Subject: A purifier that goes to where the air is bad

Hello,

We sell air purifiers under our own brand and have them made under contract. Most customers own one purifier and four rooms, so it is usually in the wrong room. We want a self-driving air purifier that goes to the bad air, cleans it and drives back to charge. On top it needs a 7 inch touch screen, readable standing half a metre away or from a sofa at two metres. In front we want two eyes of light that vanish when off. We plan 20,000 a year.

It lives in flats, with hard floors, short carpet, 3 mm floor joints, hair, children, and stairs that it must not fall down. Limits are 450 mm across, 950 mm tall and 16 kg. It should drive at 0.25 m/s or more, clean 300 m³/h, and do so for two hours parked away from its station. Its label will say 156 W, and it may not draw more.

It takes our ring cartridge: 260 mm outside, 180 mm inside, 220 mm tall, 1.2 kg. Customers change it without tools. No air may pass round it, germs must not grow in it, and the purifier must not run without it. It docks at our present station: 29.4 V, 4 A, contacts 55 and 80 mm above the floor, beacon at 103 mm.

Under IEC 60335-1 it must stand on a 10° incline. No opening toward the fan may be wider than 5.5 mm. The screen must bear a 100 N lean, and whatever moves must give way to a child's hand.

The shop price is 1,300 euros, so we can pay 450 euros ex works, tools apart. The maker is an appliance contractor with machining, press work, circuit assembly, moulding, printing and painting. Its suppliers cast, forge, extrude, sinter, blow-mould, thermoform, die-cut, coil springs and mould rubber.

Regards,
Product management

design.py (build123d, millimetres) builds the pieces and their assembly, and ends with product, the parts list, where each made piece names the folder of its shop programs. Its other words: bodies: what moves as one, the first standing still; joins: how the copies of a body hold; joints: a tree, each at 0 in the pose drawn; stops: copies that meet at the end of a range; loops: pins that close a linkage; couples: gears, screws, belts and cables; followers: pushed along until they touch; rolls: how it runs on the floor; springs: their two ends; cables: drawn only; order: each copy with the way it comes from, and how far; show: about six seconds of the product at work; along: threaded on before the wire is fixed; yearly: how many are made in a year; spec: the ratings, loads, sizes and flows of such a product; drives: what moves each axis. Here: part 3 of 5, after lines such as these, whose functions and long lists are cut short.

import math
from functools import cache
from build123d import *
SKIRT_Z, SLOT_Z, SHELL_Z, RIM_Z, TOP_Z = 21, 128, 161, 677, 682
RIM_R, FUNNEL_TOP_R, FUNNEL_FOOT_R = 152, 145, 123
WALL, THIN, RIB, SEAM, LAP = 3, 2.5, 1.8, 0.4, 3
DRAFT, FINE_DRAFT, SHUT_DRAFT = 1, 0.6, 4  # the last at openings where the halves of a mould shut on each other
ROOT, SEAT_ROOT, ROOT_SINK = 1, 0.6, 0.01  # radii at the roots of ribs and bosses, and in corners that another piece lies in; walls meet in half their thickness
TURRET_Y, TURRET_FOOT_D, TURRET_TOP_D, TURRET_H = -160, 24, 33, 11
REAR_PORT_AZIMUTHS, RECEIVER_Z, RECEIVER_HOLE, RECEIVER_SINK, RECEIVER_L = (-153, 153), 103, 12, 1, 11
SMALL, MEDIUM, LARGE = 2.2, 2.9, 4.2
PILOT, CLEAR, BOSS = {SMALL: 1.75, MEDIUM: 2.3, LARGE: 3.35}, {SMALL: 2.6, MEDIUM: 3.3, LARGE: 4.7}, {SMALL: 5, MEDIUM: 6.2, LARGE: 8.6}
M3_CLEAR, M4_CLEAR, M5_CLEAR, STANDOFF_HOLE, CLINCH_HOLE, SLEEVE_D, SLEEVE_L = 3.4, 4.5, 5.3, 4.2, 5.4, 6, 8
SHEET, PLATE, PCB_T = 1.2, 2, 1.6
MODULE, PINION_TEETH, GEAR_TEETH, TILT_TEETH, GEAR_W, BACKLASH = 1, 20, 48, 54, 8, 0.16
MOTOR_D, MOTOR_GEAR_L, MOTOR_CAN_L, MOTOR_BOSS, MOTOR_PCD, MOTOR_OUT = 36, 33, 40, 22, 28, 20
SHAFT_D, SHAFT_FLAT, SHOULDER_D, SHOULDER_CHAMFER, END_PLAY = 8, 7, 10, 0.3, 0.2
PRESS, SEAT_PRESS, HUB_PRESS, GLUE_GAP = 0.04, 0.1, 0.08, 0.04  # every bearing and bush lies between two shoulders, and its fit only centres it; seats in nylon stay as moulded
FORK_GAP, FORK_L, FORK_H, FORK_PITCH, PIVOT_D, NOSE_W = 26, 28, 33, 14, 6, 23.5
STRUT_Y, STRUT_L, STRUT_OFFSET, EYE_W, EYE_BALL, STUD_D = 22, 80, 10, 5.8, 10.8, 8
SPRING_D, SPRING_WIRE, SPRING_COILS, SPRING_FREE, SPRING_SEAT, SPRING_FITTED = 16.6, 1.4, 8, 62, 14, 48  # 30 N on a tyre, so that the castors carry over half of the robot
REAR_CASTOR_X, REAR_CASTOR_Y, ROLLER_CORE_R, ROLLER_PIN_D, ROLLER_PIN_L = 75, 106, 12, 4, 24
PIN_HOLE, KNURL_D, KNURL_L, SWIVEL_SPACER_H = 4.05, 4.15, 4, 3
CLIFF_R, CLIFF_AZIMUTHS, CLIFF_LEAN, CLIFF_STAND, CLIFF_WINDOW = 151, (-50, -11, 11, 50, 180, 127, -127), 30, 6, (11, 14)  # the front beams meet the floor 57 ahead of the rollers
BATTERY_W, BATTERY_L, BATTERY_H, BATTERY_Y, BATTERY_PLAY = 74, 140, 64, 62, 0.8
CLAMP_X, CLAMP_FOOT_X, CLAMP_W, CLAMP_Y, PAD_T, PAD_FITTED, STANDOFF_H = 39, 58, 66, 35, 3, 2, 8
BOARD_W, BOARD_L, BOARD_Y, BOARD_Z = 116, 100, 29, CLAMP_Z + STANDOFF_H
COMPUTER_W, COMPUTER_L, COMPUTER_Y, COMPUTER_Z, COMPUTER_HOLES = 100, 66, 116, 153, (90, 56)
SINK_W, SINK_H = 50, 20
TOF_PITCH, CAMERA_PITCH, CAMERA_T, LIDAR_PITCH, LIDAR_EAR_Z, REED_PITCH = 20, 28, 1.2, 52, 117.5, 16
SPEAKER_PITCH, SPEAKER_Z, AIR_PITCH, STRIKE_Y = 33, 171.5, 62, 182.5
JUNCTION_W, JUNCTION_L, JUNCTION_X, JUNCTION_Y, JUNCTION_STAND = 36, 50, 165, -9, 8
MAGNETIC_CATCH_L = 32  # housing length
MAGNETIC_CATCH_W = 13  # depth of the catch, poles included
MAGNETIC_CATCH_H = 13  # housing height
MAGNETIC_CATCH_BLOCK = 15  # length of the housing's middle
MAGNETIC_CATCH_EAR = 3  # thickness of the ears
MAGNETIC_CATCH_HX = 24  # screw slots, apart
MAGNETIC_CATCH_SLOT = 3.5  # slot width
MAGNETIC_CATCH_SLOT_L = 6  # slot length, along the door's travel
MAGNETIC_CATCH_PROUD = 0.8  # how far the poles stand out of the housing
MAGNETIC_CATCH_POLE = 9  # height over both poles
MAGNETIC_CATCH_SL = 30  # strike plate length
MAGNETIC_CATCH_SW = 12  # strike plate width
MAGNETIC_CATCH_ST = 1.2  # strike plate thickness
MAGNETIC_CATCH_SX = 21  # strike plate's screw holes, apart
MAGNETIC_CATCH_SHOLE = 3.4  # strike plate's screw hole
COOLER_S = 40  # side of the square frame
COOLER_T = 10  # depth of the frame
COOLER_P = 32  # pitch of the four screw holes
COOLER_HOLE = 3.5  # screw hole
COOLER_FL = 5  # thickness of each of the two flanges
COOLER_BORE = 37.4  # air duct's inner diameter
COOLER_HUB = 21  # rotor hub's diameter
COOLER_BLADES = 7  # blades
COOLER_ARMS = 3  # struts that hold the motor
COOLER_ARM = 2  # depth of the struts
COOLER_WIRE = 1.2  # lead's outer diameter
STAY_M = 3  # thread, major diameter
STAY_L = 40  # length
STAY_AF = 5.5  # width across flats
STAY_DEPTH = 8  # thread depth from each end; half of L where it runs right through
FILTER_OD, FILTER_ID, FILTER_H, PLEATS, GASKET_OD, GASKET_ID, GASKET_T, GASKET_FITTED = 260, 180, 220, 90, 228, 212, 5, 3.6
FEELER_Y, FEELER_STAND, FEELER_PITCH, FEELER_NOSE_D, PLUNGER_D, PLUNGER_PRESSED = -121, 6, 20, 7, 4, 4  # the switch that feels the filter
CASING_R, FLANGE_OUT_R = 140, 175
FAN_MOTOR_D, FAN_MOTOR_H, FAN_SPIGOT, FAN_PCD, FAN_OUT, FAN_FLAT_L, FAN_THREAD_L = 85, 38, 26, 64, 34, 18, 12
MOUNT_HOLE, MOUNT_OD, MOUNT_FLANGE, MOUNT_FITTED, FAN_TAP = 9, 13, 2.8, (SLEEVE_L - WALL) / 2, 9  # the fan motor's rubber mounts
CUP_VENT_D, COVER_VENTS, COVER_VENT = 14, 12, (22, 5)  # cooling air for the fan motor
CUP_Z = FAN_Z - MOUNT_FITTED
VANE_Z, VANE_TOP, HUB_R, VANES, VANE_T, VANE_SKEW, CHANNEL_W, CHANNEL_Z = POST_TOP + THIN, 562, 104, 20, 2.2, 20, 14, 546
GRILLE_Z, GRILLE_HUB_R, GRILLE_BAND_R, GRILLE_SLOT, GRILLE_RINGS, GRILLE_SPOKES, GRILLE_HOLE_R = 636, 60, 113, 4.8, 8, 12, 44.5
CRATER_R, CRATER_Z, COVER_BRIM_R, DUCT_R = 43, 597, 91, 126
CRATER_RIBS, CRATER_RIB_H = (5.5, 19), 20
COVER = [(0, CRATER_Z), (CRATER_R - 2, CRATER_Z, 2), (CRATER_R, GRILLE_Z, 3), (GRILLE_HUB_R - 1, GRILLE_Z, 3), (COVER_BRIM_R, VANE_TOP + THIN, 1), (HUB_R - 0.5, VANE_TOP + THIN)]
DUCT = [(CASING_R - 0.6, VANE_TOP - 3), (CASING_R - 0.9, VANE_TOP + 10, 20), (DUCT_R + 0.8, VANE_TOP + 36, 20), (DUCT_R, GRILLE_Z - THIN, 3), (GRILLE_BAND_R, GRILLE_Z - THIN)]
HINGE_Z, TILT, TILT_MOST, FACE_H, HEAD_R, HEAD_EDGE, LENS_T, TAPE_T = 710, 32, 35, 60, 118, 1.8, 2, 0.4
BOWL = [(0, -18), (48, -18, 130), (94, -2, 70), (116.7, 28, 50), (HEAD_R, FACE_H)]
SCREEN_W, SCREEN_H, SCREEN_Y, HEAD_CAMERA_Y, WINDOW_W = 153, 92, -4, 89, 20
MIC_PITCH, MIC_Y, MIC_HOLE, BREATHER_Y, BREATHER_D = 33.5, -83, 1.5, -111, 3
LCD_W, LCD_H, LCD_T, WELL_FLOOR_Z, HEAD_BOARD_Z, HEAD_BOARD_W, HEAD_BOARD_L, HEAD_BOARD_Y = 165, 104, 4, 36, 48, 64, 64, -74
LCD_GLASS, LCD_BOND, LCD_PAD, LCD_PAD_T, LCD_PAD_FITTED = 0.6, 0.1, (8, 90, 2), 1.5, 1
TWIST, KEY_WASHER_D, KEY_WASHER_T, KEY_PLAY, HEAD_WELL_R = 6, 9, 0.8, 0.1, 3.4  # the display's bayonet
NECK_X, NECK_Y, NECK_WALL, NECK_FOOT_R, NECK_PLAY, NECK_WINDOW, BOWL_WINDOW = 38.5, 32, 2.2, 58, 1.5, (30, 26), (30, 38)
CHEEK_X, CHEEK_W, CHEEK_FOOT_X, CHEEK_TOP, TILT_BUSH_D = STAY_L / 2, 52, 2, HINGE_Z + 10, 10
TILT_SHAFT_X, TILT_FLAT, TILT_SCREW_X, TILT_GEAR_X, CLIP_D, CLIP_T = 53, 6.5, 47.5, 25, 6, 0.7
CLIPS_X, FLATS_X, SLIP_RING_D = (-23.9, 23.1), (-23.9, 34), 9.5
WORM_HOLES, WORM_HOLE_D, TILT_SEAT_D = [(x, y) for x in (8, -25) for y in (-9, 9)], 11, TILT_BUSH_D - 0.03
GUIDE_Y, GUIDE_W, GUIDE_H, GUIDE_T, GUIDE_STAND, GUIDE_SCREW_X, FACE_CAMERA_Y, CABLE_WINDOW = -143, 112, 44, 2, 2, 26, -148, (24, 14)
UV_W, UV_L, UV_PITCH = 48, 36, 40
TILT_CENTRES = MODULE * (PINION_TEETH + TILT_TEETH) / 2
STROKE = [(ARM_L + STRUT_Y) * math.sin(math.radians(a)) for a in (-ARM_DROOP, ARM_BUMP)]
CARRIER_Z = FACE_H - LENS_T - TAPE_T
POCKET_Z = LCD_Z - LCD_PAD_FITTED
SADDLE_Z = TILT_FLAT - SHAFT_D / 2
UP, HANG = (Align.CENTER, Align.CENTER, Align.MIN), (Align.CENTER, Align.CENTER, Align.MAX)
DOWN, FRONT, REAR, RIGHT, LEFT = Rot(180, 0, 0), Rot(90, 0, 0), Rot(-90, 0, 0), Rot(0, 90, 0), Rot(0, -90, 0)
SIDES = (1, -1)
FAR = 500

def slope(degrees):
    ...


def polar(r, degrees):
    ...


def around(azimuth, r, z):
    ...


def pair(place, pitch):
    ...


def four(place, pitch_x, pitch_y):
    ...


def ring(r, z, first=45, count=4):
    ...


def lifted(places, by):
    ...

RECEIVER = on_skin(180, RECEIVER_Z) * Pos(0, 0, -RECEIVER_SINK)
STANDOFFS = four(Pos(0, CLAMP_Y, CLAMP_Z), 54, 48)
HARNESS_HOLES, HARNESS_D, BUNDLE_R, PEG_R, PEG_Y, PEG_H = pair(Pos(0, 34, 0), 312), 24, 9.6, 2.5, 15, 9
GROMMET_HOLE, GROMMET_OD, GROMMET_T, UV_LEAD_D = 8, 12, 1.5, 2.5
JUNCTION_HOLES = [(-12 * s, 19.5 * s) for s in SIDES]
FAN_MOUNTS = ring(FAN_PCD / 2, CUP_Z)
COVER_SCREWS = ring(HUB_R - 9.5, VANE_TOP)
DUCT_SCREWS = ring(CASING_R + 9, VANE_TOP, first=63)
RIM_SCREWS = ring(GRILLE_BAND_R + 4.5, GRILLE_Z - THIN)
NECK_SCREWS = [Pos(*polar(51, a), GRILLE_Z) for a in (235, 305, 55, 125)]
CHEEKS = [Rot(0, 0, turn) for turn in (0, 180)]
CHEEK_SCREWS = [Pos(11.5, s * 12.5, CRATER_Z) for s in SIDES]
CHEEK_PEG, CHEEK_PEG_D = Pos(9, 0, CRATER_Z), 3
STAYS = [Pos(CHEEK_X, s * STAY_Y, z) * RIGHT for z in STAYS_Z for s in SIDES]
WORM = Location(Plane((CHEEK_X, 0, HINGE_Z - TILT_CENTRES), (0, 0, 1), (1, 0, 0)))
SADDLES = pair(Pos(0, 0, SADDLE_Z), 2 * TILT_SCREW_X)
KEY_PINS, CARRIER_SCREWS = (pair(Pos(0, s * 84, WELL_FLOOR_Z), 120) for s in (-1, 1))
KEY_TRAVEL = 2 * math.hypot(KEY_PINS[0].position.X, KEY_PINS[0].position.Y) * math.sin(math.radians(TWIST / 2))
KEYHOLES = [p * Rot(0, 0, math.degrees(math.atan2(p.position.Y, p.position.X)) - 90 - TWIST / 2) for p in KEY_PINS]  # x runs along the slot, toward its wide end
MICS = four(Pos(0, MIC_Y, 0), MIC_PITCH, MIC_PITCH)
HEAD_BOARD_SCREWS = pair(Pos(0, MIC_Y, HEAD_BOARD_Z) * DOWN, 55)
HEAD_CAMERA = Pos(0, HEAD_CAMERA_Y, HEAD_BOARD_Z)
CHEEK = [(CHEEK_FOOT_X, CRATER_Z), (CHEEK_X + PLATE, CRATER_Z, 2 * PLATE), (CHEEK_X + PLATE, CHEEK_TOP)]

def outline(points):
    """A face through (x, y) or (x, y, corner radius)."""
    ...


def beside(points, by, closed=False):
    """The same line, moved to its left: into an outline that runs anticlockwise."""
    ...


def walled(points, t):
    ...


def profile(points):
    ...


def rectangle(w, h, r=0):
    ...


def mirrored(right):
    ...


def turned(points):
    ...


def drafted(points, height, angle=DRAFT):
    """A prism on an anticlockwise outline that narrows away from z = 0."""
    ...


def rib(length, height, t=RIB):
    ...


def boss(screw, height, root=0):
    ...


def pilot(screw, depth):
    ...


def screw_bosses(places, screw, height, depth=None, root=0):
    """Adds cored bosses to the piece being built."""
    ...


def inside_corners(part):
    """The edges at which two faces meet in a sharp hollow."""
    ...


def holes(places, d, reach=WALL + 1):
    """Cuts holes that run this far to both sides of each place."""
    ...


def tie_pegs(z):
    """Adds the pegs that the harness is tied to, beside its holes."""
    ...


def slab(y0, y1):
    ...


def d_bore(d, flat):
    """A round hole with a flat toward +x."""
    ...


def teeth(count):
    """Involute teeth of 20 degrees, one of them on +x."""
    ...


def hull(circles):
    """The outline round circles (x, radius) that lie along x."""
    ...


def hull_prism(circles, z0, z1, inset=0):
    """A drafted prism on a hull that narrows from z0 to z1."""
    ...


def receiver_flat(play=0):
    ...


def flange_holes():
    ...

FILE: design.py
def make_vane_ring():
    height = VANE_TOP - VANE_Z
    lean = height * slope(FINE_DRAFT)
    hub = [(FAN_SPIGOT / 2 + 4, CUP_Z - WALL), (FAN_MOTOR_D / 2 + 4, CUP_Z - WALL, 4), (HUB_R - 0.3, VANE_Z - 6, 6), (HUB_R, VANE_Z), (HUB_R - lean, VANE_TOP)]
    inside = [(HUB_R - WALL + lean, VANE_TOP), (HUB_R - WALL, VANE_Z - 4.5, 3), (FAN_MOTOR_D / 2 + 3, CUP_Z), (FAN_SPIGOT / 2 + 4, CUP_Z)]
    span, middle = CASING_R - HUB_R, (CASING_R + HUB_R) / 2
    with BuildPart() as vanes:
        revolve(profile(hub + inside), Axis.Z)
        revolve(profile([(CASING_R, VANE_Z), (FLANGE_OUT_R, VANE_Z), (FLANGE_OUT_R, VANE_Z + THIN), (CASING_R + WALL, VANE_Z + THIN, ROOT), (CASING_R + WALL - lean, VANE_TOP), (CASING_R + lean, VANE_TOP)]), Axis.Z)
        vane = Pos(middle, 0, VANE_Z) * Rot(0, 0, VANE_SKEW) * rib(1.5 * span, height - 4, VANE_T)
        vane &= turned([(HUB_R - WALL / 2, VANE_Z), (CASING_R + WALL / 2, VANE_Z), (CASING_R + WALL / 2, VANE_TOP), (HUB_R - WALL / 2, VANE_TOP)])
        with Locations(*[Rot(0, 0, 360 * k / VANES) for k in range(VANES) if k % (VANES // 2)]):
            add(vane)
        with Locations(*pair(Pos(0, 0, VANE_Z), 2 * middle)):  # two hollow vanes carry the cables to the hub
            add(drafted(rectangle(span + WALL + 1, CHANNEL_W + 2 * THIN), height - 4, FINE_DRAFT))
        with Locations(*pair(Pos(0, 0, VANE_TOP), 2 * middle)):
            channel = drafted(rectangle(span - 2, CHANNEL_W + 0.6), THIN - height, FINE_DRAFT)
            add(channel.fillet(THIN / 2, channel.edges().sort_by(Axis.Z)[:-4]), mode=Mode.SUBTRACT)
            add(drafted(rectangle(span + 4 * WALL, CHANNEL_W + 0.6), CHANNEL_Z - VANE_TOP, FINE_DRAFT), mode=Mode.SUBTRACT)
        fillet([edge for edge in inside_corners(vanes.part) if edge.bounding_box().size.Z > height - 5], VANE_T / 2)  # where the vanes meet hub and ring
        screw_bosses(DUCT_SCREWS, MEDIUM, height - THIN, 24, ROOT)
        for place in COVER_SCREWS:
            add(place * boss(MEDIUM, 50) & turned([(0, CUP_Z), (FAN_MOTOR_D / 2 + 6, CUP_Z), (HUB_R - 1.5, VANE_Z - 5.3), (HUB_R - 1.5, VANE_TOP), (0, VANE_TOP)]))
            add(place * pilot(MEDIUM, 22), mode=Mode.SUBTRACT)
        holes(FAN_MOUNTS, MOUNT_HOLE)
        holes(ring(FAN_PCD / 2, CUP_Z, first=0), CUP_VENT_D)  # the impeller's back draws air down past the motor
        flange_holes()
        tie_pegs(VANE_Z + THIN)
    return vanes.part

def make_motor_cover():
    with BuildPart() as cover:
        revolve(profile(walled(COVER, -THIN)), Axis.Z)
        reach = CASING_R - THIN - 1.5
        with Locations(*pair(Pos(0, 0, VANE_TOP), reach + HUB_R - 2)):  # lids of the two hollow vanes
            Box(reach - HUB_R + 2, CHANNEL_W + 2 * THIN, THIN, align=UP)
        with Locations(*four(Pos(0, 0, VANE_TOP), reach + HUB_R + 0.5, CHANNEL_W + THIN)):
            add(rib(reach - HUB_R - 0.5, -3.8))
        with Locations(*[p * Pos(0, 0, -13) * DOWN for p in NECK_SCREWS]):
            add(boss(MEDIUM, 13 - THIN))
        with Locations(*NECK_SCREWS):
            add(pilot(MEDIUM, 11), mode=Mode.SUBTRACT)
        holes(COVER_SCREWS, CLEAR[MEDIUM], THIN)
        r, low, (inner, outer) = CRATER_R - 2.8, CRATER_Z - THIN / 2, CRATER_RIBS  # a ring and a grid of ribs stiffen the floor under the cheeks
        revolve(profile([(r - 1, low), (r + 1, low), (r + 0.8, low - CRATER_RIB_H), (r - 0.8, low - CRATER_RIB_H)]), Axis.Z)
        for turn in (0, 90):
            add([Rot(0, 0, turn) * Pos(0, s * y, low) * rib(2 * reach, -CRATER_RIB_H) for y, reach in ((inner, outer), (outer, math.sqrt(r**2 - outer**2))) for s in SIDES])
        with Locations(*[c * CHEEK_PEG for c in CHEEKS]):
            Cone(CHEEK_PEG_D / 2, CHEEK_PEG_D / 2 - 0.1, PLATE, align=UP)
        holes([c * p for c in CHEEKS for p in CHEEK_SCREWS], M4_CLEAR)
        with BuildSketch(Plane.XY.offset(CRATER_Z)):  # vents, which also pass the cables
            with Locations(*[(0, s * 31) for s in SIDES]):
                SlotOverall(28, 12)
            with Locations(*[(s * 31, 0) for s in SIDES]):
                SlotOverall(28, 12, rotation=90)
        extrude(amount=-THIN, mode=Mode.SUBTRACT)
        with BuildSketch(Plane.XY.offset(VANE_TOP)):  # clean air from behind the vanes comes in here and cools the motor
            with Locations(*[around(360 * k / COVER_VENTS, COVER_BRIM_R + 4.5, 0) for k in range(COVER_VENTS)]):
                SlotOverall(*COVER_VENT)
        extrude(amount=THIN, mode=Mode.SUBTRACT)
    return cover.part


def make_outlet_duct():
    with BuildPart() as duct:
        (spigot, *outside), root, rim = walled(DUCT, THIN), CASING_R - 0.7, CASING_R + 13.5
        revolve(profile([spigot, (root, VANE_TOP, ROOT), (rim, VANE_TOP), (rim, VANE_TOP + THIN), (root, VANE_TOP + THIN, THIN / 2), *outside]), Axis.Z)
        holes(DUCT_SCREWS, CLEAR[MEDIUM])
        with Locations(*[p * Pos(0, 0, -11) * DOWN for p in RIM_SCREWS]):
            add(boss(MEDIUM, 11 - THIN, ROOT))
        with Locations(*RIM_SCREWS):
            add(pilot(MEDIUM, 9.3), mode=Mode.SUBTRACT)
    return duct.part


def make_outlet_grille():
    pitch = (GRILLE_BAND_R - GRILLE_HUB_R - GRILLE_SLOT) / (GRILLE_RINGS - 1)
    with BuildPart() as grille:
        with BuildSketch(Plane.XY.offset(GRILLE_Z)):
            Circle(FUNNEL_FOOT_R - SEAM)
            for k in range(GRILLE_RINGS):
                Circle(GRILLE_BAND_R - k * pitch, mode=Mode.SUBTRACT)
                Circle(GRILLE_BAND_R - k * pitch - GRILLE_SLOT)
            with PolarLocations((GRILLE_BAND_R + GRILLE_HUB_R) / 2, GRILLE_SPOKES, 15):
                Rectangle(GRILLE_BAND_R - GRILLE_HUB_R + 4, WALL)
            Circle(GRILLE_HOLE_R, mode=Mode.SUBTRACT)
            RectangleRounded(2 * TILT_SHAFT_X + 3, 13, 2, mode=Mode.SUBTRACT)
        extrude(amount=THIN)
        with Locations((0, 0, GRILLE_Z)):
            with PolarLocations((GRILLE_BAND_R + GRILLE_HUB_R) / 2 + 1.5, GRILLE_SPOKES, 15):
                add(rib(GRILLE_BAND_R - GRILLE_HUB_R - 5, -5))
        holes(lifted(RIM_SCREWS, THIN) + NECK_SCREWS, CLEAR[MEDIUM])
    return grille.part


# Neck and head.
def make_tilt_cheek():
    with BuildPart() as cheek:
        extrude(profile(walled(CHEEK, PLATE)), CHEEK_W / 2, both=True)
        holes(CHEEK_SCREWS, CLINCH_HOLE)
        holes([Pos(CHEEK_X, 0, HINGE_Z) * RIGHT], TILT_SEAT_D)
        holes([WORM], WORM_HOLE_D)
        holes([WORM * Pos(x, y, 0) for x, y in WORM_HOLES] + STAYS, M3_CLEAR)
        holes([CHEEK_PEG], CHEEK_PEG_D + 0.4)
    return cheek.part


def make_tilt_shaft():
    """Along z. The flats toward +x turn the angle sensor and carry the head, which is screwed to them from inside its bowl."""
    with BuildPart() as shaft:
        Cylinder(SHAFT_D / 2, 2 * TILT_SHAFT_X)
        chamfer(shaft.edges().filter_by(GeomType.CIRCLE), 0.5)
        for z in CLIPS_X:  # grooves for DIN 6799 clips
            revolve(profile([(CLIP_D / 2, z), (SHAFT_D, z), (SHAFT_D, z + CLIP_T + 0.1), (CLIP_D / 2, z + CLIP_T + 0.1)]), Axis.Z, mode=Mode.SUBTRACT)
        with Locations(*[(TILT_FLAT, 0, z + math.copysign(TILT_SHAFT_X / 2, z)) for z in FLATS_X]):
            Box(SHAFT_D, SHAFT_D, TILT_SHAFT_X, mode=Mode.SUBTRACT)
        holes([Pos(0, 0, s * TILT_SCREW_X) * RIGHT for s in SIDES], 4, SHAFT_D)
    return shaft.part


def make_tilt_gear():
    """A tolerance ring holds it on the shaft, and slips at 1 N m when a hand pushes the head."""
    with BuildPart() as gear:
        with BuildSketch():
            add(teeth(TILT_TEETH))
            Circle(SLIP_RING_D / 2, mode=Mode.SUBTRACT)
        extrude(amount=GEAR_W)
    return gear.part


def neck_body(inset, low, corner=8):
    x, y, top = NECK_X - inset, NECK_Y - inset, HINGE_Z + NECK_Y - inset
    side = outline([(1, low), (1, top + 0.02), (-y, top - 0.4, y - 1), (-y, low)])
    plan = outline(mirrored([(x - NECK_Y * slope(DRAFT), -y, corner - inset), (x, 1)]))
    return Solid.extrude(Plane.YZ.offset(-NECK_X - 1) * side, (2 * NECK_X + 2, 0, 0)) & Solid.extrude(Pos(0, 0, low) * plan, (0, 0, FAR))


def make_neck_half():
    foot = GRILLE_Z + THIN
    with BuildPart() as neck:
        add(neck_body(0, foot))
        wedge = outline([(0, foot), (0, foot + WALL), (-NECK_FOOT_R, foot + WALL - NECK_FOOT_R * slope(FINE_DRAFT)), (-NECK_FOOT_R, foot)])
        add(Solid.extrude(Plane.YZ.offset(-FAR / 2) * wedge, (FAR, 0, 0)) & Solid.make_cylinder(NECK_FOOT_R - 0.5, FAR, Plane.XY.offset(foot)))
        add(slab(-0.1, FAR), mode=Mode.SUBTRACT)
        fillet(inside_corners(neck.part), NECK_WALL / 2)
        room = neck_body(NECK_WALL, foot - 1, NECK_WALL).solid()
        room = room.fillet(NECK_WALL / 2, room.edges().filter_by(GeomType.ELLIPSE))
        add(room & neck_body(NECK_WALL, foot - 1), mode=Mode.SUBTRACT)
        holes([Pos(0, 0, HINGE_Z) * RIGHT], SHAFT_D + 1.5, NECK_X + 1)
        with Locations(Pos(0, 0, HINGE_Z + NECK_Y) * FRONT):  # window for the head's cable
            add(drafted(rectangle(*NECK_WINDOW, 3), NECK_Y, -SHUT_DRAFT), mode=Mode.SUBTRACT)
        holes(lifted(NECK_SCREWS[:2], THIN), CLEAR[MEDIUM])
    return neck.part


def neck_pocket(wall):
    """The room that the neck sweeps in the bowl, with the saddles for the shaft; with a wall, what covers it."""
    r, low = NECK_Y + NECK_PLAY + wall, BOWL[0][1] - 4
    lean = TILT_MOST + 1
    front_top = -r * slope((90 - lean) / 2)
    side = outline([(r - low * slope(DRAFT), low), (r - r * slope(DRAFT), r, r - 1), (front_top, r, r - 1), (front_top - (r - low) * slope(lean), low)])
    x = NECK_X + NECK_PLAY + wall
    hood = Solid.extrude(Plane.YZ.offset(-2 * x) * side, (4 * x, 0, 0)) & Pos(0, 0, low) * drafted(rectangle(2 * x + 0.6, FAR), r - low + 1, FINE_DRAFT)
    hood = hood.fillet(THIN / 2 + wall, [edge for edge in hood.edges() if abs(edge.center().X) > NECK_X and edge.center().Z > low + 1])
    saddle = Pos(0, 0, low) * drafted(rectangle(2 * (TILT_SHAFT_X + 1 + wall), SHAFT_D + 0.6 + 2 * wall, 0.5 + wall), SADDLE_Z + wall - low, FINE_DRAFT)
    return hood.fuse(saddle)


def bowl_body(depth):
    line = beside(BOWL, depth)
    return turned([*line[:-1], (line[-1][0], FACE_H), (0, FACE_H)])


def head_well(wall):
    """The tube that a carrier screw sinks into; with no wall, the room in it."""
    r = HEAD_WELL_R + wall
    return turned([(0, wall - THIN), (r, wall - THIN), (r + FACE_H * slope(FINE_DRAFT), -FACE_H), (0, -FACE_H)])


def make_head_bowl():
    with BuildPart() as bowl:
        revolve(profile([*BOWL[:-1], (HEAD_R, FACE_H, HEAD_EDGE), (HEAD_R - THIN, FACE_H), *beside(BOWL, THIN)[-2::-1]]), Axis.Z)
        add(neck_pocket(THIN) & bowl_body(THIN / 2))
        fillet([edge for edge in inside_corners(bowl.part) if edge.bounding_box().max.Z < 0], THIN / 2)
        add(neck_pocket(0), mode=Mode.SUBTRACT)
        with Locations((0, -4, NECK_Y - 8)):
            add(drafted(rectangle(*BOWL_WINDOW, 4), 14, -DRAFT), mode=Mode.SUBTRACT)
        with Locations(*lifted(SADDLES, THIN)):  # bosses for the steel sleeves that take the screws' clamp
            Cone(5.7, 5.5, SLEEVE_L - THIN, align=UP)
        holes(SADDLES, SLEEVE_D - PRESS, SLEEVE_L + 2)
        for place in KEYHOLES:  # the carrier's keyholes turn in between these ribs and the washers on the pins
            top = place * Pos(0, 0, THIN + KEY_PLAY)
            add([part & bowl_body(THIN / 2) for part in (top * boss(MEDIUM, WELL_FLOOR_Z), place * drafted(rectangle(1.3, 13), -WELL_FLOOR_Z, -FINE_DRAFT))])
            add(top * pilot(MEDIUM, 22), mode=Mode.SUBTRACT)
        for place in CARRIER_SCREWS:  # two screws, reached from behind, lock it
            add(place * head_well(THIN) & bowl_body(THIN / 2))
            add(place * head_well(0), mode=Mode.SUBTRACT)
        holes(CARRIER_SCREWS, CLEAR[MEDIUM])
    return bowl.part


def keyhole_cup(inset, floor):
    r = KEY_WASHER_D / 2 + 3.3
    return hull_prism([(0, r), (KEY_TRAVEL, r)], CARRIER_Z - WELL_FLOOR_Z, floor, inset)


def make_head_carrier():
    """It comes out of the bowl with lens and screen on it: undo two screws, and turn it."""
    under, pocket = CARRIER_Z - THIN, POCKET_Z
    with BuildPart() as carrier:
        with Locations((0, 0, under)):
            Cylinder(HEAD_R - THIN - 0.6, THIN, align=UP)
        with Locations((0, SCREEN_Y, under)):
            add(drafted(rectangle(LCD_W + 5.6, LCD_H + 5.6, 3), pocket - 2 - under))
        with Locations((0, SCREEN_Y, pocket)):
            add(drafted(rectangle(LCD_W + 1, LCD_H + 1, 0.5), CARRIER_Z - pocket, -DRAFT), mode=Mode.SUBTRACT)
            Box(LCD_W - 30, LCD_H - 30, 2 * WALL, mode=Mode.SUBTRACT)
        slot, wide = BOSS[MEDIUM] / 2 + 0.3, KEY_WASHER_D / 2 + 0.3
        with Locations(*KEYHOLES):
            add(keyhole_cup(0, 0))
            add(keyhole_cup(2, THIN), mode=Mode.SUBTRACT)
            add(hull_prism([(0, slot), (KEY_TRAVEL, slot)], THIN, 0), mode=Mode.SUBTRACT)
            add(Pos(KEY_TRAVEL, 0, 0) * turned([(0, 0), (wide, 0), (wide, THIN - 0.5), (wide + 0.5, THIN), (0, THIN)]), mode=Mode.SUBTRACT)
        screw_bosses([p * DOWN for p in CARRIER_SCREWS], MEDIUM, under - WELL_FLOOR_Z, under - WELL_FLOOR_Z)
        with Locations(*lifted(MICS, HEAD_BOARD_Z)):  # sound tubes from the lens to the microphones
            Cone(2.4, 2.6, under - HEAD_BOARD_Z, align=UP)
            Cone(0.9, 1.05, CARRIER_Z - HEAD_BOARD_Z, align=UP, mode=Mode.SUBTRACT)
        screw_bosses(HEAD_BOARD_SCREWS + pair(HEAD_CAMERA * DOWN, CAMERA_PITCH), SMALL, under - HEAD_BOARD_Z, 8)
        with BuildSketch(Plane.XY.offset(under)):
            with Locations((0, HEAD_CAMERA_Y)):
                RectangleRounded(WINDOW_W, WINDOW_W, 3)
            with Locations((0, BREATHER_Y)):
                Circle(BREATHER_D / 2)
        extrude(amount=THIN, mode=Mode.SUBTRACT)
    return carrier.part


LENS_R = HEAD_R - THIN - SEAM
TAPE_R = LENS_R - 0.3


def make_screen_pad():
    with BuildPart() as pad:  # drawn before it is squeezed
        with BuildSketch():
            RectangleRounded(*LCD_PAD)
        extrude(amount=LCD_PAD_T)
    return pad.part


def make_head_lens():
    with BuildPart() as lens:
        Cylinder(LENS_R, LENS_T, align=UP)
        holes(MICS, MIC_HOLE)
        holes([Pos(0, BREATHER_Y, 0)], BREATHER_D)
    return lens.part


def make_lens_tape():
    """Black double-sided tape: it holds the lens, and hides all but screen and camera."""
    with BuildPart() as tape:
        with BuildSketch():
            Circle(TAPE_R)
            with Locations((0, SCREEN_Y)):
                RectangleRounded(SCREEN_W, SCREEN_H, 1, mode=Mode.SUBTRACT)
            with Locations((0, HEAD_CAMERA_Y)):
                RectangleRounded(WINDOW_W, WINDOW_W, 3, mode=Mode.SUBTRACT)
            with Locations(*MICS):
                Circle(BREATHER_D / 2, mode=Mode.SUBTRACT)
            with Locations((0, BREATHER_Y - BREATHER_D)):
                SlotCenterToCenter(2 * BREATHER_D, BREATHER_D, rotation=90, mode=Mode.SUBTRACT)
        extrude(amount=TAPE_T)
    return tape.part


# Bare circuit boards.
BOARD_HOLES = [(p.position.X, p.position.Y - BOARD_Y) for p in STANDOFFS]
EYE_BOARD_HOLES = [(s * GUIDE_SCREW_X, 0) for s in SIDES]
UV_BOARD_HOLES = [(s * UV_PITCH / 2, 0) for s in SIDES]
HEAD_BOARD = Pos(0, HEAD_BOARD_Y, HEAD_BOARD_Z) * Rot(0, 180, 0)
HEAD_BOARD_HOLES = [(p.position.X, p.position.Y - HEAD_BOARD_Y) for p in HEAD_BOARD_SCREWS]
HEAD_BOARD_MICS = [(p.position.X, p.position.Y - HEAD_BOARD_Y) for p in MICS]
BOARD_CORNER, SOUND_HOLE = 3, 0.5
SOCKETS = {  # on the drive board
    "range 5": (-53, 43), "dock": (-40, 42), "computer": (-23, 43), "cliff 7": (-10.7, 44), "battery": (0, 42), "switch": (17, 42), "cliff 5": (29, 44), "receiver": (39, 44), "range 6": (53, 43),
    "cliff 6": (39, 38), "range 1": (-53, 32), "air": (-52, -1), "cliff 1": (-53, -33), "range 4": (53, 32), "trunk": (52.5, 9), "cliff 4": (53, -33),
    "range 2": (-51, -45), "cliff 2": (-41, -45), "wheel 2": (-22, -44), "lidar": (0, -44), "wheel 1": (22, -44), "cliff 3": (41, -45), "range 3": (51, -45),
}
JUNCTION_SOCKETS = {"trunk": (5, 19), "fan": (-8, 9), "tilt": (9, 9), "eyes": (-9, 0), "angle": (8, 0), "door": (-12, -9), "filter": (-4, -9), "computer": (8, -9), "camera": (-8, -18), "uv": (3, -18)}
EYE_SOCKET, UV_SOCKET, HEAD_SOCKET, SCREEN_SOCKET, CAMERA_SOCKET = (22, -13), (0, 14), (11, 27), (-12, 26), (-27, 16)


def bare_board(width, length, screw_holes, d, window=None, sound_holes=()):
    with BuildPart() as board:
        with BuildSketch():
            RectangleRounded(width, length, BOARD_CORNER)
            with Locations(*screw_holes):
                Circle(d / 2, mode=Mode.SUBTRACT)
            for place in sound_holes:
                with Locations(place):
                    Circle(SOUND_HOLE / 2, mode=Mode.SUBTRACT)
            if window:
                RectangleRounded(*window, BOARD_CORNER, mode=Mode.SUBTRACT)
        extrude(amount=PCB_T)
    return board.part


def make_drive_board():
    return bare_board(BOARD_W, BOARD_L, BOARD_HOLES, 3.2)


def make_junction_board():
    return bare_board(JUNCTION_W, JUNCTION_L, JUNCTION_HOLES, 3.2)


def make_eye_board():
    return bare_board(GUIDE_W, GUIDE_H, EYE_BOARD_HOLES, 3.2, window=CABLE_WINDOW)


def make_uv_board():
    return bare_board(UV_W, UV_L, UV_BOARD_HOLES, 2.7)


def make_head_board():
    return bare_board(HEAD_BOARD_W, HEAD_BOARD_L, HEAD_BOARD_HOLES, 2.7, sound_holes=HEAD_BOARD_MICS)


# Standard parts.
@cache
def make_screw(d, length, tapping=True):
    """Pan head with a cross recess: for plastics, or ISO 7045."""
    r, k = (0.95 * d, 0.83 * d) if tapping else {3: (2.8, 2.4), 4: (4, 3.1)}[d]
    tip = [(d / 2, 0.8 * d - length), (0.1 * d, -length)] if tapping else [(d / 2, 0.12 * d - length), (0.38 * d, -length)]
    with BuildPart() as screw:
        revolve(profile([(0, k), (0.62 * r, k), (r, 0.5 * k), (r, 0), (d / 2, 0), *tip, (0, -length)]), Axis.Z)
        with Locations((0, 0, k), Pos(0, 0, k) * Rot(0, 0, 90)):
            Box(r, 0.2 * r, 0.55 * k, align=HANG, mode=Mode.SUBTRACT)
    return screw.part


def make_cap_screw(length):
    """ISO 4762, M4."""
    with BuildPart() as screw:
        revolve(profile([(0, 4), (3.15, 4), (3.5, 3.6), (3.5, 0), (2, 0), (2, 0.5 - length), (1.5, -length), (0, -length)]), Axis.Z)
        with BuildSketch(Plane.XY.offset(4)):
            RegularPolygon(1.5, 6, major_radius=False)
        extrude(amount=-2.2, mode=Mode.SUBTRACT)
    return screw.part


def make_countersunk_screw(d, length):
    with BuildPart() as screw:
        revolve(profile([(0, 0), (d, 0), (d / 2, -d / 2), (d / 2, 1.2 * d - length), (0.1, -length), (0, -length)]), Axis.Z)
        with Locations((0, 0, 0), Rot(0, 0, 90)):
            Box(d, 0.2 * d, 0.4 * d, align=HANG, mode=Mode.SUBTRACT)
    return screw.part


def make_shoulder_screw(length):
    """ISO 7379, shoulder 6, M5."""
    with BuildPart() as screw:
        revolve(profile([(0, length + 4.5), (4.6, length + 4.5), (5, length + 4.1), (5, length), (PIVOT_D / 2, length), (PIVOT_D / 2, 0), (1.93, 0), (1.93, -2.4), (2.5, -2.4), (2.5, -9), (2, -9.5), (0, -9.5)]), Axis.Z)
        with BuildSketch(Plane.XY.offset(length + 4.5)):
            RegularPolygon(1.5, 6, major_radius=False)
        extrude(amount=-2.4, mode=Mode.SUBTRACT)
    return screw.part


def make_nut(d, flats, height, collar=0):
    with BuildPart() as nut:
        with BuildSketch():
            RegularPolygon(flats / 2, 6, major_radius=False)
        extrude(amount=height)
        Cylinder(0.46 * flats, height + collar, align=UP)
        Cylinder(d / 2, height + collar, align=UP, mode=Mode.SUBTRACT)
    return nut.part


def make_ring(bore, outside, height):
    with BuildPart() as part:
        Cylinder(outside / 2, height, align=UP)
        if bore:
            Cylinder(bore / 2, height, align=UP, mode=Mode.SUBTRACT)
    return part.part


def make_clinch_nut():
    with BuildPart() as nut:
        revolve(profile([(2, 2), (3.95, 2), (3.95, 0), (CLINCH_HOLE / 2, 0), (CLINCH_HOLE / 2, -0.9), (2, -0.9)]), Axis.Z)
    return nut.part


def make_roller_pin():
    """The knurl at its top end bites into the hood."""
    with BuildPart() as pin:
        Cylinder(ROLLER_PIN_D / 2, ROLLER_PIN_L)
        with BuildSketch(Plane.XY.offset(ROLLER_PIN_L / 2)):
            Polygon(*[polar(KNURL_D / 2 if k % 4 < 2 else ROLLER_PIN_D / 2 + 0.01, 360 * k / 64) for k in range(64)], align=None)
        extrude(amount=-KNURL_L)
    return pin.part


def make_grommet():
    """Blind; its skin is slit, and closes round the two wires."""
    flange, bore = 1.8, 5
    with BuildPart() as grommet:
        lip = lambda z0, z1: [(GROMMET_OD / 2, z0, 0.7), (GROMMET_OD / 2, z1, 0.7)]
        groove = [(GROMMET_HOLE / 2, 0), (GROMMET_HOLE / 2, -GROMMET_T)]
        revolve(profile([(0, flange), *lip(flange, 0), *groove, *lip(-GROMMET_T, -GROMMET_T - flange), (bore / 2, -GROMMET_T - flange), (bore / 2, 1), (0, 1)]), Axis.Z)
        holes([Location()], UV_LEAD_D)
    return grommet.part


def make_fan_mount():
    """One from each side of the cup's floor; drawn before its flange is squeezed."""
    bore, hole, rim, spigot = SLEEVE_D / 2, MOUNT_HOLE / 2, MOUNT_OD / 2, WALL / 2 - 0.1
    with BuildPart() as mount:
        revolve(profile([(bore, -spigot), (hole, -spigot), (hole, 0), (rim, 0), (rim, MOUNT_FLANGE, 0.7), (bore, MOUNT_FLANGE)]), Axis.Z)
    return mount.part


def make_cable_tie():
    """Round the harness and its peg."""
    strap, width, loop = 1.2, 3.6, [(0, BUNDLE_R), (PEG_Y, PEG_R)]
    with BuildPart() as tie:
        with BuildSketch():
            add(Face(hull([(x, r + strap) for x, r in loop])))
            add(Face(hull(loop)), mode=Mode.SUBTRACT)
        extrude(amount=width / 2, both=True)
        with Locations((-BUNDLE_R - 2.5, 0, 0)):
            Box(4.6, 6.4, 6.2)
    return tie.part


def make_bearing_rings(sizes):
    bore, split, outside, width = sizes
    return make_ring(bore, split, width), make_ring(split + 0.2, outside, width)


def make_bush(bore, outside, length, flange):
    with BuildPart() as bush:
        revolve(profile([(bore / 2 + 0.03, 1), (flange / 2, 1), (flange / 2, 0), (outside / 2, 0), (outside / 2, 1.5 - length), (outside / 2 - 0.3, 1 - length), (bore / 2 + 0.03, 1 - length)]), Axis.Z)
    return bush.part


def make_clip():
    with BuildPart() as clip:
        with BuildSketch():
            Circle(CLIP_D)
            Circle(CLIP_D / 2, mode=Mode.SUBTRACT)
            Polygon((0, 0), (7, -4), (7, 4), align=None, mode=Mode.SUBTRACT)
        extrude(amount=CLIP_T)
    return clip.part


def make_standoff():
    with BuildPart() as standoff:
        Cylinder(STANDOFF_HOLE / 2, STANDOFF_H, align=UP)
        Cylinder(1.5, STANDOFF_H, align=UP, mode=Mode.SUBTRACT)
    return standoff.part


def make_ring_terminal():
    with BuildPart() as lug:
        with BuildSketch():
            with Locations((1.5, 0)):
                SlotOverall(11, 8)
            Circle(2.15, mode=Mode.SUBTRACT)
        extrude(amount=1.6)
        with Locations(Pos(6, 0, 2.1) * RIGHT):
            Cylinder(2.1, 8, align=UP)
    return lug.part


# Bought units, by their outsides.
def flatted_shaft(d, flat, start, end, flat_from):
    with BuildPart() as shaft:
        with Locations((0, 0, start)):
            Cylinder(d / 2, end - start, align=UP)
        chamfer(shaft.edges().group_by(Axis.Z)[-1], 0.4)
        with Locations((flat, 0, flat_from)):
            Box(d, d, end, align=UP, mode=Mode.SUBTRACT)
    return shaft.part


def make_wheel_motor():
    end = -MOTOR_GEAR_L - MOTOR_CAN_L
    with BuildPart() as motor:
        Cylinder(MOTOR_D / 2, MOTOR_GEAR_L, align=HANG)
        with Locations((0, 0, -MOTOR_GEAR_L)):
            Cylinder(MOTOR_D / 2 - 0.3, MOTOR_CAN_L, align=HANG)
        chamfer(motor.edges().group_by(Axis.Z)[0], 1)
        Cylinder(MOTOR_BOSS / 2, 2.5, align=UP)
        with Locations((-MOTOR_D / 2, 0, end + 9)):
            Box(6, 7, 15)  # six-way socket
        holes(ring(MOTOR_PCD / 2, 0), 3, 7)
        Cylinder(SHAFT_D / 2 + 0.1, 14, mode=Mode.SUBTRACT)
    return motor.part


def make_fan_motor():
    with BuildPart() as motor:
        Cylinder(FAN_MOTOR_D / 2, FAN_MOTOR_H, align=HANG)
        fillet(motor.edges().group_by(Axis.Z)[0], 6)
        Cylinder(FAN_SPIGOT / 2, 2, align=UP)
        with Locations(Pos(FAN_MOTOR_D / 2 - 1, 0, -FAN_MOTOR_H + 12) * RIGHT):
            Cylinder(4, 5, align=UP)
        holes(ring(FAN_PCD / 2, 0), 4, FAN_TAP)
        Cylinder(SHOULDER_D / 2 + 0.05, 56, mode=Mode.SUBTRACT)
    return motor.part


def make_fan_shaft():
    with BuildPart() as shaft:
        add(flatted_shaft(SHAFT_D, SHAFT_FLAT, -28, FAN_OUT - 0.3, FAN_OUT - FAN_FLAT_L))
        with Locations((0, 0, -28)):
            Cylinder(SHOULDER_D / 2, 28 + FAN_OUT - FAN_FLAT_L, align=UP)
        Cylinder(3, FAN_OUT + FAN_THREAD_L, align=UP)
    return shaft.part


SENSOR_GAP, SENSOR_T = 2.5, 7


def make_angle_sensor():
    """On the tilt motor's coordinates, turned to the other cheek."""
    with BuildPart() as sensor:
        with BuildSketch(Plane.XY.offset(PLATE + SENSOR_GAP)):
            with Locations((TILT_CENTRES / 2 + 7.5, 0)):
                RectangleRounded(TILT_CENTRES + 7, 26, 4)
            with Locations((TILT_CENTRES, 0)):
                Circle(6.6, mode=Mode.SUBTRACT)
        extrude(amount=SENSOR_T)
        with Locations(*[(x, y, PLATE) for x, y in WORM_HOLES[:2]]):
            Cylinder(3.5, SENSOR_GAP, align=UP)
            Cylinder(1.5, 6, align=UP, mode=Mode.SUBTRACT)
    return sensor.part


def make_angle_rotor():
    with BuildPart() as rotor:
        with BuildSketch():
            Circle(6.55)
            add(d_bore(SHAFT_D + 0.04, TILT_FLAT + 0.04), mode=Mode.SUBTRACT)
        extrude(amount=SENSOR_T)
    return rotor.part


PISTON_Z, PISTON_H, DAMPER_D = 45, 3, 12


def make_damper_body():
    """Its eye is a ball with two flats, small enough for the ring nuts, 11.2 in their threads, to pass over it."""
    low, high = PISTON_Z + STROKE[0], PISTON_Z + PISTON_H + STROKE[1]
    with BuildPart() as body:
        revolve(profile([(1.8, low - 4), (DAMPER_D / 2, low - 4), (DAMPER_D / 2, STRUT_L - 9), (2.5, STRUT_L - 7), (2.5, STRUT_L - 4), (0, STRUT_L - 4), (0, high), (4.9, high), (4.9, low), (1.8, low)]), Axis.Z)
        bore, half = PIVOT_D / 2 + 0.05, EYE_W / 2
        face = math.sqrt((EYE_BALL / 2) ** 2 - half**2)
        with BuildSketch(Plane.XY.offset(STRUT_L)):
            with BuildLine():
                ThreePointArc((-half, face), (0, EYE_BALL / 2), (half, face))
                Polyline((half, face), (half, bore), (-half, bore), (-half, face))
            make_face()
        revolve(axis=Axis((0, 0, STRUT_L), (1, 0, 0)))
    return body.part


def make_damper_rod():
    with BuildPart() as rod:
        seat = [(2.5, 5), (2.5, SPRING_SEAT - 4), (9, SPRING_SEAT - 2), (9, SPRING_SEAT), (6.5, SPRING_SEAT), (6.5, SPRING_SEAT + 2), (1.75, SPRING_SEAT + 2)]
        revolve(profile([(0, 5), *seat, (1.75, PISTON_Z), (4.85, PISTON_Z), (4.85, PISTON_Z + PISTON_H), (0, PISTON_Z + PISTON_H)]), Axis.Z)
        with Locations(RIGHT):
            Cylinder(STUD_D / 2 + 2.5, EYE_W)
            Cylinder(STUD_D / 2 + 0.1, EYE_W, mode=Mode.SUBTRACT)
    return rod.part


def make_battery():
    with BuildPart() as battery:
        Box(BATTERY_W, BATTERY_L, BATTERY_H, align=UP)
        fillet(battery.edges(), 3)
        with Locations((0, BATTERY_L / 2 - 22, BATTERY_H)):
            Box(18, 10, 7, align=UP)  # socket
    return battery.part


def make_filter():
    cap = 6
    with BuildPart() as cartridge:
        with BuildSketch():
            Polygon(*[polar(FILTER_OD / 2 - (2 if k % 2 else 20), 180 * k / PLEATS) for k in range(2 * PLEATS)], align=None)
            Circle(FILTER_ID / 2 + 1, mode=Mode.SUBTRACT)
        extrude(amount=FILTER_H)
        for z, way in ((0, 1), (FILTER_H, -1)):
            revolve(profile([(FILTER_ID / 2, z), (FILTER_OD / 2, z, 3), (FILTER_OD / 2, z + way * cap), (FILTER_ID / 2, z + way * cap)]), Axis.Z)
        strap = [(FILTER_OD / 2 - 2, cap - 2), (FILTER_OD / 2 + 16, cap + 30, 20), (FILTER_OD / 2 + 16, FILTER_H - cap - 30, 20), (FILTER_OD / 2 - 2, FILTER_H - cap + 2)]
        extrude(Plane.YZ * outline(walled(strap, 1)), 10, both=True)  # to pull it out by
    return cartridge.part


def eared(pitch, width, t, screw):
    """Adds a flat foot with two screw holes to the piece being built."""
    with BuildSketch() as foot:
        RectangleRounded(pitch + 2.6 * screw, width, 2)
        with GridLocations(pitch, 0, 2, 1):
            Circle(CLEAR[screw] / 2, mode=Mode.SUBTRACT)
    extrude(foot.sketch, t)


def make_tof():
    with BuildPart() as module:
        eared(TOF_PITCH, 13, PCB_T, SMALL)
        Box(6.4, 3.4, 1.6, align=HANG)
        with Locations((0, 0, PCB_T)):
            Box(9, 5, 3.5, align=UP)  # socket
    return module.part


def make_cliff_sensor():
    """Its head leans toward -y."""
    with BuildPart() as module:
        eared(TOF_PITCH, 8, PCB_T, SMALL)
        with Locations(Pos(0, 1, 0.2) * Rot(-CLIFF_LEAN, 0, 0)):
            Box(9, 4.5, 7, align=HANG)
        with Locations((0, 0, PCB_T)):
            Box(8, 5, 3.5, align=UP)  # socket
    return module.part


def make_dock_receiver():
    with BuildPart() as receiver:
        r = RECEIVER_HOLE / 2
        revolve(profile([(0, 2), (r + 2, 2, 1), (r + 2, 0), (r - 0.15, 0), (r - 0.15, -RECEIVER_L), (0, -RECEIVER_L)]), Axis.Z)
        add(RECEIVER.inverse() * receiver_flat(0.05), mode=Mode.SUBTRACT)
        with Locations(*pair(Pos(0, 0, 2), 6)):
            Cylinder(2.2, 3, align=HANG, mode=Mode.SUBTRACT)  # two eyes, with a wall between them
    return receiver.part


def make_camera():
    with BuildPart() as camera:
        eared(CAMERA_PITCH, 16, CAMERA_T, SMALL)
        Box(12, 12, 4, align=HANG)
        Cylinder(5, 9.5, align=HANG)
        with Locations((0, 0, -9.5)):
            Cone(3.5, 1.5, 0.8, align=UP, mode=Mode.SUBTRACT)
        with Locations((0, 0, CAMERA_T)):
            Box(12, 5, 2.5, align=UP)  # socket
    return camera.part


def make_low_camera():
    with BuildPart() as camera:
        eared(CAMERA_PITCH, 14, CAMERA_T, SMALL)
        with Locations((0, 0, -2)):
            Box(16, 14, 11)
        with Locations(Pos(0, -6, -5) * Rot(100, 0, 0)):
            Cylinder(3, 7, align=UP)
    return camera.part

def make_lidar():
    top = SLOT_Z - THIN - LIDAR_EAR_Z - 0.3
    with BuildPart() as lidar:
        with Locations((0, 0, -2)):
            add(make_foot(LIDAR_PITCH, 12, 2, MEDIUM))
        with Locations((0, 0, top)):
            Cylinder(20, 22, align=HANG)
            Cylinder(TURRET_TOP_D / 2 + 0.5, THIN, align=UP)
        with Locations((0, 0, top + THIN)):
            Cylinder(4.05, 8, align=HANG, mode=Mode.SUBTRACT)
        with Locations((0, 21, -9)):
            Box(9, 4, 5)  # socket
    return lidar.part


def make_turret():
    with BuildPart() as turret:
        revolve(profile([(0, -8.3), (4, -8.3), (4, 0), (TURRET_FOOT_D / 2, 0, 2), (TURRET_TOP_D / 2, TURRET_H, 0.5), (0, TURRET_H)]), Axis.Z)
        with Locations(*[Pos(s * 4, 11, TURRET_H / 2) * REAR for s in SIDES]):
            Cylinder(2.6, 8, align=UP, mode=Mode.SUBTRACT)  # laser and receiver
    return turret.part


def make_computer():
    with BuildPart() as computer:
        with BuildSketch():
            RectangleRounded(COMPUTER_W, COMPUTER_L, 3)
            with GridLocations(*COMPUTER_HOLES, 2, 2):
                Circle(CLEAR[MEDIUM] / 2, mode=Mode.SUBTRACT)
        extrude(amount=PCB_T)
        Box(SINK_W, SINK_W, 6, align=UP)
        with GridLocations(6, 0, 9, 1):
            Box(1.6, SINK_W, SINK_H, align=UP)
        with GridLocations(COOLER_P, COOLER_P, 2, 2):  # tapped posts for the fan
            Cylinder(3, SINK_H, align=UP)
        holes(four(Pos(0, 0, SINK_H), COOLER_P, COOLER_P), 3, 8)
        with GridLocations(COMPUTER_W - 12, 13, 2, 3):
            Box(7, 10, 7, align=UP)  # sockets
    return computer.part


def make_cooler_frame():
    with BuildPart() as frame:
        with BuildSketch(Plane.XY, Plane.XY.offset(COOLER_T - COOLER_FL)):
            RectangleRounded(COOLER_S, COOLER_S, (COOLER_S - COOLER_P) * 0.42)
        extrude(amount=COOLER_FL)
        with Locations((0, 0, COOLER_T / 2)):
            Cylinder(COOLER_S / 2 - 0.2, COOLER_T)
            Cylinder(COOLER_BORE / 2, COOLER_T, mode=Mode.SUBTRACT)
        with Locations((0, 0, COOLER_ARM / 2)):
            Cylinder(COOLER_HUB / 2, COOLER_ARM)  # motor's base, with the circuit board inside
        reach = (COOLER_BORE + 1 - COOLER_HUB) / 2 + 1
        for k in range(COOLER_ARMS):
            with Locations(Location((0, 0, 0), (0, 0, 360 / COOLER_ARMS * k - 90)) * Location((COOLER_HUB / 2 - 1 + reach / 2, 0, COOLER_ARM / 2))):
                Box(reach, 2 * COOLER_WIRE + 1.4, COOLER_ARM)
        with Locations(*[(x, y, COOLER_T / 2) for x in (-COOLER_P / 2, COOLER_P / 2) for y in (-COOLER_P / 2, COOLER_P / 2)]):
            Cylinder(COOLER_HOLE / 2, COOLER_T, mode=Mode.SUBTRACT)
        with Locations((0, -COOLER_HUB / 2 + 1 - COOLER_S / 2, COOLER_WIRE / 2)):
            Box(2 * COOLER_WIRE + 0.1, COOLER_S, COOLER_WIRE + 0.1, mode=Mode.SUBTRACT)  # the leads' channel, out through the flange
    return frame.part


def make_cooler_rotor():
    low, high = COOLER_ARM + 0.4, COOLER_T - 0.5
    tall, tip = high - low - 0.8, COOLER_BORE / 2 - 0.012 * COOLER_S - 0.1
    with BuildPart() as blade:
        for r, lean in ((COOLER_HUB / 2 - 0.6, 48), (tip + 2, 28)):
            c, s = math.cos(math.radians(lean)), math.sin(math.radians(lean))
            half = tall / s / 2 * 0.94
            with BuildSketch(Plane((r, 0, (low + high) / 2), (0, c, s), (1, 0, 0))):
                with BuildLine():
                    ThreePointArc((-half, 0), (0, half * 0.14 + 0.5 + COOLER_S / 150), (half, 0))
                    ThreePointArc((half, 0), (0, half * 0.14), (-half, 0))
                make_face()
        loft()
        with Locations((0, 0, (low + high) / 2)):
            Cylinder(tip, high - low, mode=Mode.INTERSECT)
    with BuildPart() as rotor:
        with Locations((0, 0, (low + high) / 2)):
            Cylinder(COOLER_HUB / 2, high - low)
        fillet(rotor.edges().group_by(Axis.Z)[-1], COOLER_HUB * 0.04)
        for k in range(COOLER_BLADES):
            add(blade.part.rotate(Axis.Z, 360 / COOLER_BLADES * k))
    return rotor.part


def make_cooler_leads():
    start, end = -COOLER_HUB / 2 + 0.9, -COOLER_S / 2 - 12  # the first 12 mm of about 300
    with BuildPart() as leads:
        with Locations(*[Location((x, (start + end) / 2, COOLER_WIRE / 2), (90, 0, 0)) for x in (-COOLER_WIRE / 2, COOLER_WIRE / 2)]):
            Cylinder(COOLER_WIRE / 2 - 0.02, start - end)
    return leads.part


def make_air_sensor():
    with BuildPart() as sensor:
        eared(AIR_PITCH, 12, 2, MEDIUM)
        Box(52, 22, 43, align=UP)
        with Locations(*[Pos(x, 11, 28) * FRONT for x in (-13, 13)]):
            Cylinder(8, 3, align=UP, mode=Mode.SUBTRACT)  # inlet and outlet
        with Locations((18, 0, 43)):
            Box(10, 5, 3, align=UP)  # socket
    return sensor.part


def make_head_plug(size):
    with BuildPart() as plug:
        Box(*size, align=UP)
        fillet(plug.edges().filter_by(Axis.X), 1)
        with Locations((0, 0, size[2])):
            Box(9, 5, 1.5, align=UP)  # latch
    return plug.part


def make_foot(pitch, width, t, screw):
    with BuildPart() as foot:
        eared(pitch, width, t, screw)
    return foot.part


def make_reed_switch():
    with BuildPart() as reed:
        eared(REED_PITCH, 8, PCB_T, SMALL)
        Box(10, 8, 7, align=UP)
    return reed.part


def make_filter_switch():
    """It closes when its plunger is pressed in by 2: only with a cartridge in, and the cam shut."""
    nose = FEELER_STAND + THIN
    with BuildPart() as switch:
        eared(FEELER_PITCH, 10, PCB_T, SMALL)
        Box(12, 10, 14, align=UP)
        Cylinder(FEELER_NOSE_D / 2, nose, align=HANG)
        Cylinder(PLUNGER_D / 2 + 0.05, 2 * nose, mode=Mode.SUBTRACT)
    return switch.part


def make_filter_plunger():
    tip = -FEELER_STAND - THIN - GASKET_FITTED
    with BuildPart() as plunger:
        revolve(profile([(0, tip), (PLUNGER_D / 2, tip, 1.5), (PLUNGER_D / 2, 6), (0, 6)]), Axis.Z)
    return plunger.part


def make_stay_standoff():
    up = (Align.CENTER, Align.CENTER, Align.MIN)
    with BuildPart() as standoff:
        Cylinder(0.59 * STAY_AF, STAY_L, align=up)
        chamfer(standoff.edges().filter_by(GeomType.CIRCLE), 0.08 * STAY_AF)  # turned ends, which cut the hexagon's corners
        with BuildSketch():
            RegularPolygon(STAY_AF / 2, 6, major_radius=False, rotation=30)
        extrude(amount=STAY_L, mode=Mode.INTERSECT)
        with Locations((0, 0, 0), (0, 0, STAY_L - STAY_DEPTH)):
            Cylinder(STAY_M / 2, STAY_DEPTH, align=up, mode=Mode.SUBTRACT)  # threads, at their major diameter
    return standoff.part


def make_lcd():
    """The touch glass stands up through the tape's window, and is laminated to the lens."""
    with BuildPart() as lcd:
        Box(LCD_W, LCD_H, LCD_T, align=UP)
        Box(SCREEN_W - 0.4, SCREEN_H - 0.4, LCD_T + LCD_GLASS, align=UP)
        fillet(lcd.edges().filter_by(Axis.Z), 1)
        with Locations((0, -10, 0)):
            Box(28, 8, 2, align=HANG)  # socket for power, touch and backlight
        with Locations((8, 24, 0)):
            Box(8, 22, 4.5, align=HANG)  # LVDS socket
    return lcd.part


# Units from the catalogue.
def make_magnetic_catch_housing():
    middle = (MAGNETIC_CATCH_W + MAGNETIC_CATCH_PROUD) / 2
    with BuildPart() as housing:
        with Locations((0, middle, 0)):
            Box(MAGNETIC_CATCH_L, MAGNETIC_CATCH_W - MAGNETIC_CATCH_PROUD, MAGNETIC_CATCH_EAR, align=(Align.CENTER, Align.CENTER, Align.MIN))
            fillet(edges().filter_by(Axis.Z), 3)
            Box(MAGNETIC_CATCH_BLOCK, MAGNETIC_CATCH_W - MAGNETIC_CATCH_PROUD, MAGNETIC_CATCH_H, align=(Align.CENTER, Align.CENTER, Align.MIN))
        fillet(edges().filter_by(Axis.Y).group_by(Axis.Z)[-1], 1)
        with BuildSketch():
            with Locations((-MAGNETIC_CATCH_HX / 2, middle), (MAGNETIC_CATCH_HX / 2, middle)):
                SlotOverall(MAGNETIC_CATCH_SLOT_L, MAGNETIC_CATCH_SLOT, rotation=90)
        extrude(amount=MAGNETIC_CATCH_EAR, mode=Mode.SUBTRACT)
        with Locations((0, 0, MAGNETIC_CATCH_H / 2)):  # the magnet's pocket, with play so that the poles can settle on the strike
            Box(MAGNETIC_CATCH_BLOCK - 3.6, MAGNETIC_CATCH_W - 1.4, MAGNETIC_CATCH_POLE + 0.4, align=(Align.CENTER, Align.MIN, Align.CENTER), mode=Mode.SUBTRACT)
    return housing.part


def make_magnetic_catch_magnet():
    with BuildPart() as magnet:
        with Locations((0, 0, MAGNETIC_CATCH_H / 2)):
            Box(MAGNETIC_CATCH_BLOCK - 4, MAGNETIC_CATCH_W - 2.2, MAGNETIC_CATCH_POLE, align=(Align.CENTER, Align.MIN, Align.CENTER))
            Box(MAGNETIC_CATCH_BLOCK - 4, 2, MAGNETIC_CATCH_POLE - 3, align=(Align.CENTER, Align.MIN, Align.CENTER), mode=Mode.SUBTRACT)  # the magnet lies back between its poles
    return magnet.part


def make_magnetic_catch_strike():
    with BuildPart() as strike:
        with Locations((0, -MAGNETIC_CATCH_ST / 2, MAGNETIC_CATCH_H / 2)):
            Box(MAGNETIC_CATCH_SL, MAGNETIC_CATCH_ST, MAGNETIC_CATCH_SW)
        fillet(edges().filter_by(Axis.Y), 2)
        with Locations(*[Location((x, 0, MAGNETIC_CATCH_H / 2), (-90, 0, 0)) for x in (-MAGNETIC_CATCH_SX / 2, MAGNETIC_CATCH_SX / 2)]):
            CounterSinkHole(MAGNETIC_CATCH_SHOLE / 2, MAGNETIC_CATCH_SHOLE / 2 + 1, depth=MAGNETIC_CATCH_ST, counter_sink_angle=90)
    return strike.part


ROUND_ROCKER_SWITCH_HOLE = 20  # hole in the panel
ROUND_ROCKER_SWITCH_BEZEL = 23  # bezel's diameter
ROUND_ROCKER_SWITCH_LIP = 2  # bezel's height above the panel
ROUND_ROCKER_SWITCH_PANEL_MIN = 0.8  # thinnest panel
ROUND_ROCKER_SWITCH_PANEL_MAX = 2.5  # thickest panel
ROUND_ROCKER_SWITCH_DEPTH = 14  # body behind the panel's front, without terminals
ROUND_ROCKER_SWITCH_BALL = 16.6  # rocker's diameter
ROUND_ROCKER_SWITCH_TIP = 10  # rocker's tilt to either side
ROUND_ROCKER_SWITCH_TABS = [(0, -3.5), (0, 3.5)]  # terminals' places
ROUND_ROCKER_SWITCH_TAB = 4.8  # terminals' width
ROUND_ROCKER_SWITCH_TAB_T = 0.8  # terminals' thickness
ROUND_ROCKER_SWITCH_TAB_L = 8  # terminals' length


def make_round_rocker_switch_body():
    r, down = ROUND_ROCKER_SWITCH_HOLE / 2 - 0.15, (Align.CENTER, Align.CENTER, Align.MAX)
    with BuildPart() as body:
        Cylinder(ROUND_ROCKER_SWITCH_BEZEL / 2, ROUND_ROCKER_SWITCH_LIP, align=(Align.CENTER, Align.CENTER, Align.MIN))
        fillet(body.edges().group_by(Axis.Z)[-1], ROUND_ROCKER_SWITCH_LIP / 2)
        Cylinder(r, ROUND_ROCKER_SWITCH_DEPTH, align=down)
        with BuildSketch(Plane.XZ):
            for s in (-1, 1):
                with BuildLine():
                    Polyline((s * (r - 1), -ROUND_ROCKER_SWITCH_PANEL_MIN), (s * (r + 0.15), -ROUND_ROCKER_SWITCH_PANEL_MIN), (s * (r + 0.9), -ROUND_ROCKER_SWITCH_PANEL_MAX - 0.4), (s * (r - 0.2), -ROUND_ROCKER_SWITCH_DEPTH + 1), (s * (r - 1), -ROUND_ROCKER_SWITCH_DEPTH + 1), close=True)
                make_face()
        extrude(amount=2.5, both=True)  # sprung wings: their slope grips the hole's back edge at any panel thickness
        Sphere(ROUND_ROCKER_SWITCH_BALL / 2 + 0.2, mode=Mode.SUBTRACT)  # the seat that the rocker tips in
        with Locations(*[(x, y, 0.5 - ROUND_ROCKER_SWITCH_DEPTH) for x, y in ROUND_ROCKER_SWITCH_TABS]):
            Box(ROUND_ROCKER_SWITCH_TAB, ROUND_ROCKER_SWITCH_TAB_T, ROUND_ROCKER_SWITCH_TAB_L + 0.5, align=down)
        with Locations(*[Location((x, y, 3 - ROUND_ROCKER_SWITCH_DEPTH - ROUND_ROCKER_SWITCH_TAB_L), (90, 0, 0)) for x, y in ROUND_ROCKER_SWITCH_TABS]):
            Cylinder(ROUND_ROCKER_SWITCH_TAB / 6, 2, mode=Mode.SUBTRACT)
    return body.part


def make_round_rocker_switch_rocker():
    r, up = ROUND_ROCKER_SWITCH_BALL / 2, ROUND_ROCKER_SWITCH_LIP - 0.2
    with BuildPart() as rocker:
        with Locations(Location((0, 0, 0), (ROUND_ROCKER_SWITCH_TIP, 0, 0))):
            Sphere(r)  # a ball cut to a rocker, so that it tips in its seat without a gap
            with Locations((0, 0, -r / 2)):
                Box(2 * r, 2 * r, r, align=(Align.CENTER, Align.CENTER, Align.MAX), mode=Mode.SUBTRACT)
            for side, align in ((1, Align.MIN), (-1, Align.MAX)):
                with Locations(Location((0, 0, up), (side * ROUND_ROCKER_SWITCH_TIP, 0, 0))):
                    Box(3 * r, 3 * r, 2 * r, align=(Align.CENTER, align, Align.MIN), mode=Mode.SUBTRACT)
            with Locations(Location((0, 0, up), (ROUND_ROCKER_SWITCH_TIP, 0, 0))):
                with Locations((0, r / 2, 0)):
                    Box(r / 12, r / 3, 0.4, mode=Mode.SUBTRACT)  # I
            with Locations(Location((0, 0, up), (-ROUND_ROCKER_SWITCH_TIP, 0, 0))):
                with Locations((0, -r / 2, 0)):
                    Torus(r / 6, r / 24, mode=Mode.SUBTRACT)  # O
    return rocker.part


SPEAKER_FRAME_W = 40  # frame's width, both ways
SPEAKER_FRAME_DEEP = 18  # depth behind the flange
SPEAKER_FRAME_CUT = 37  # cut-out
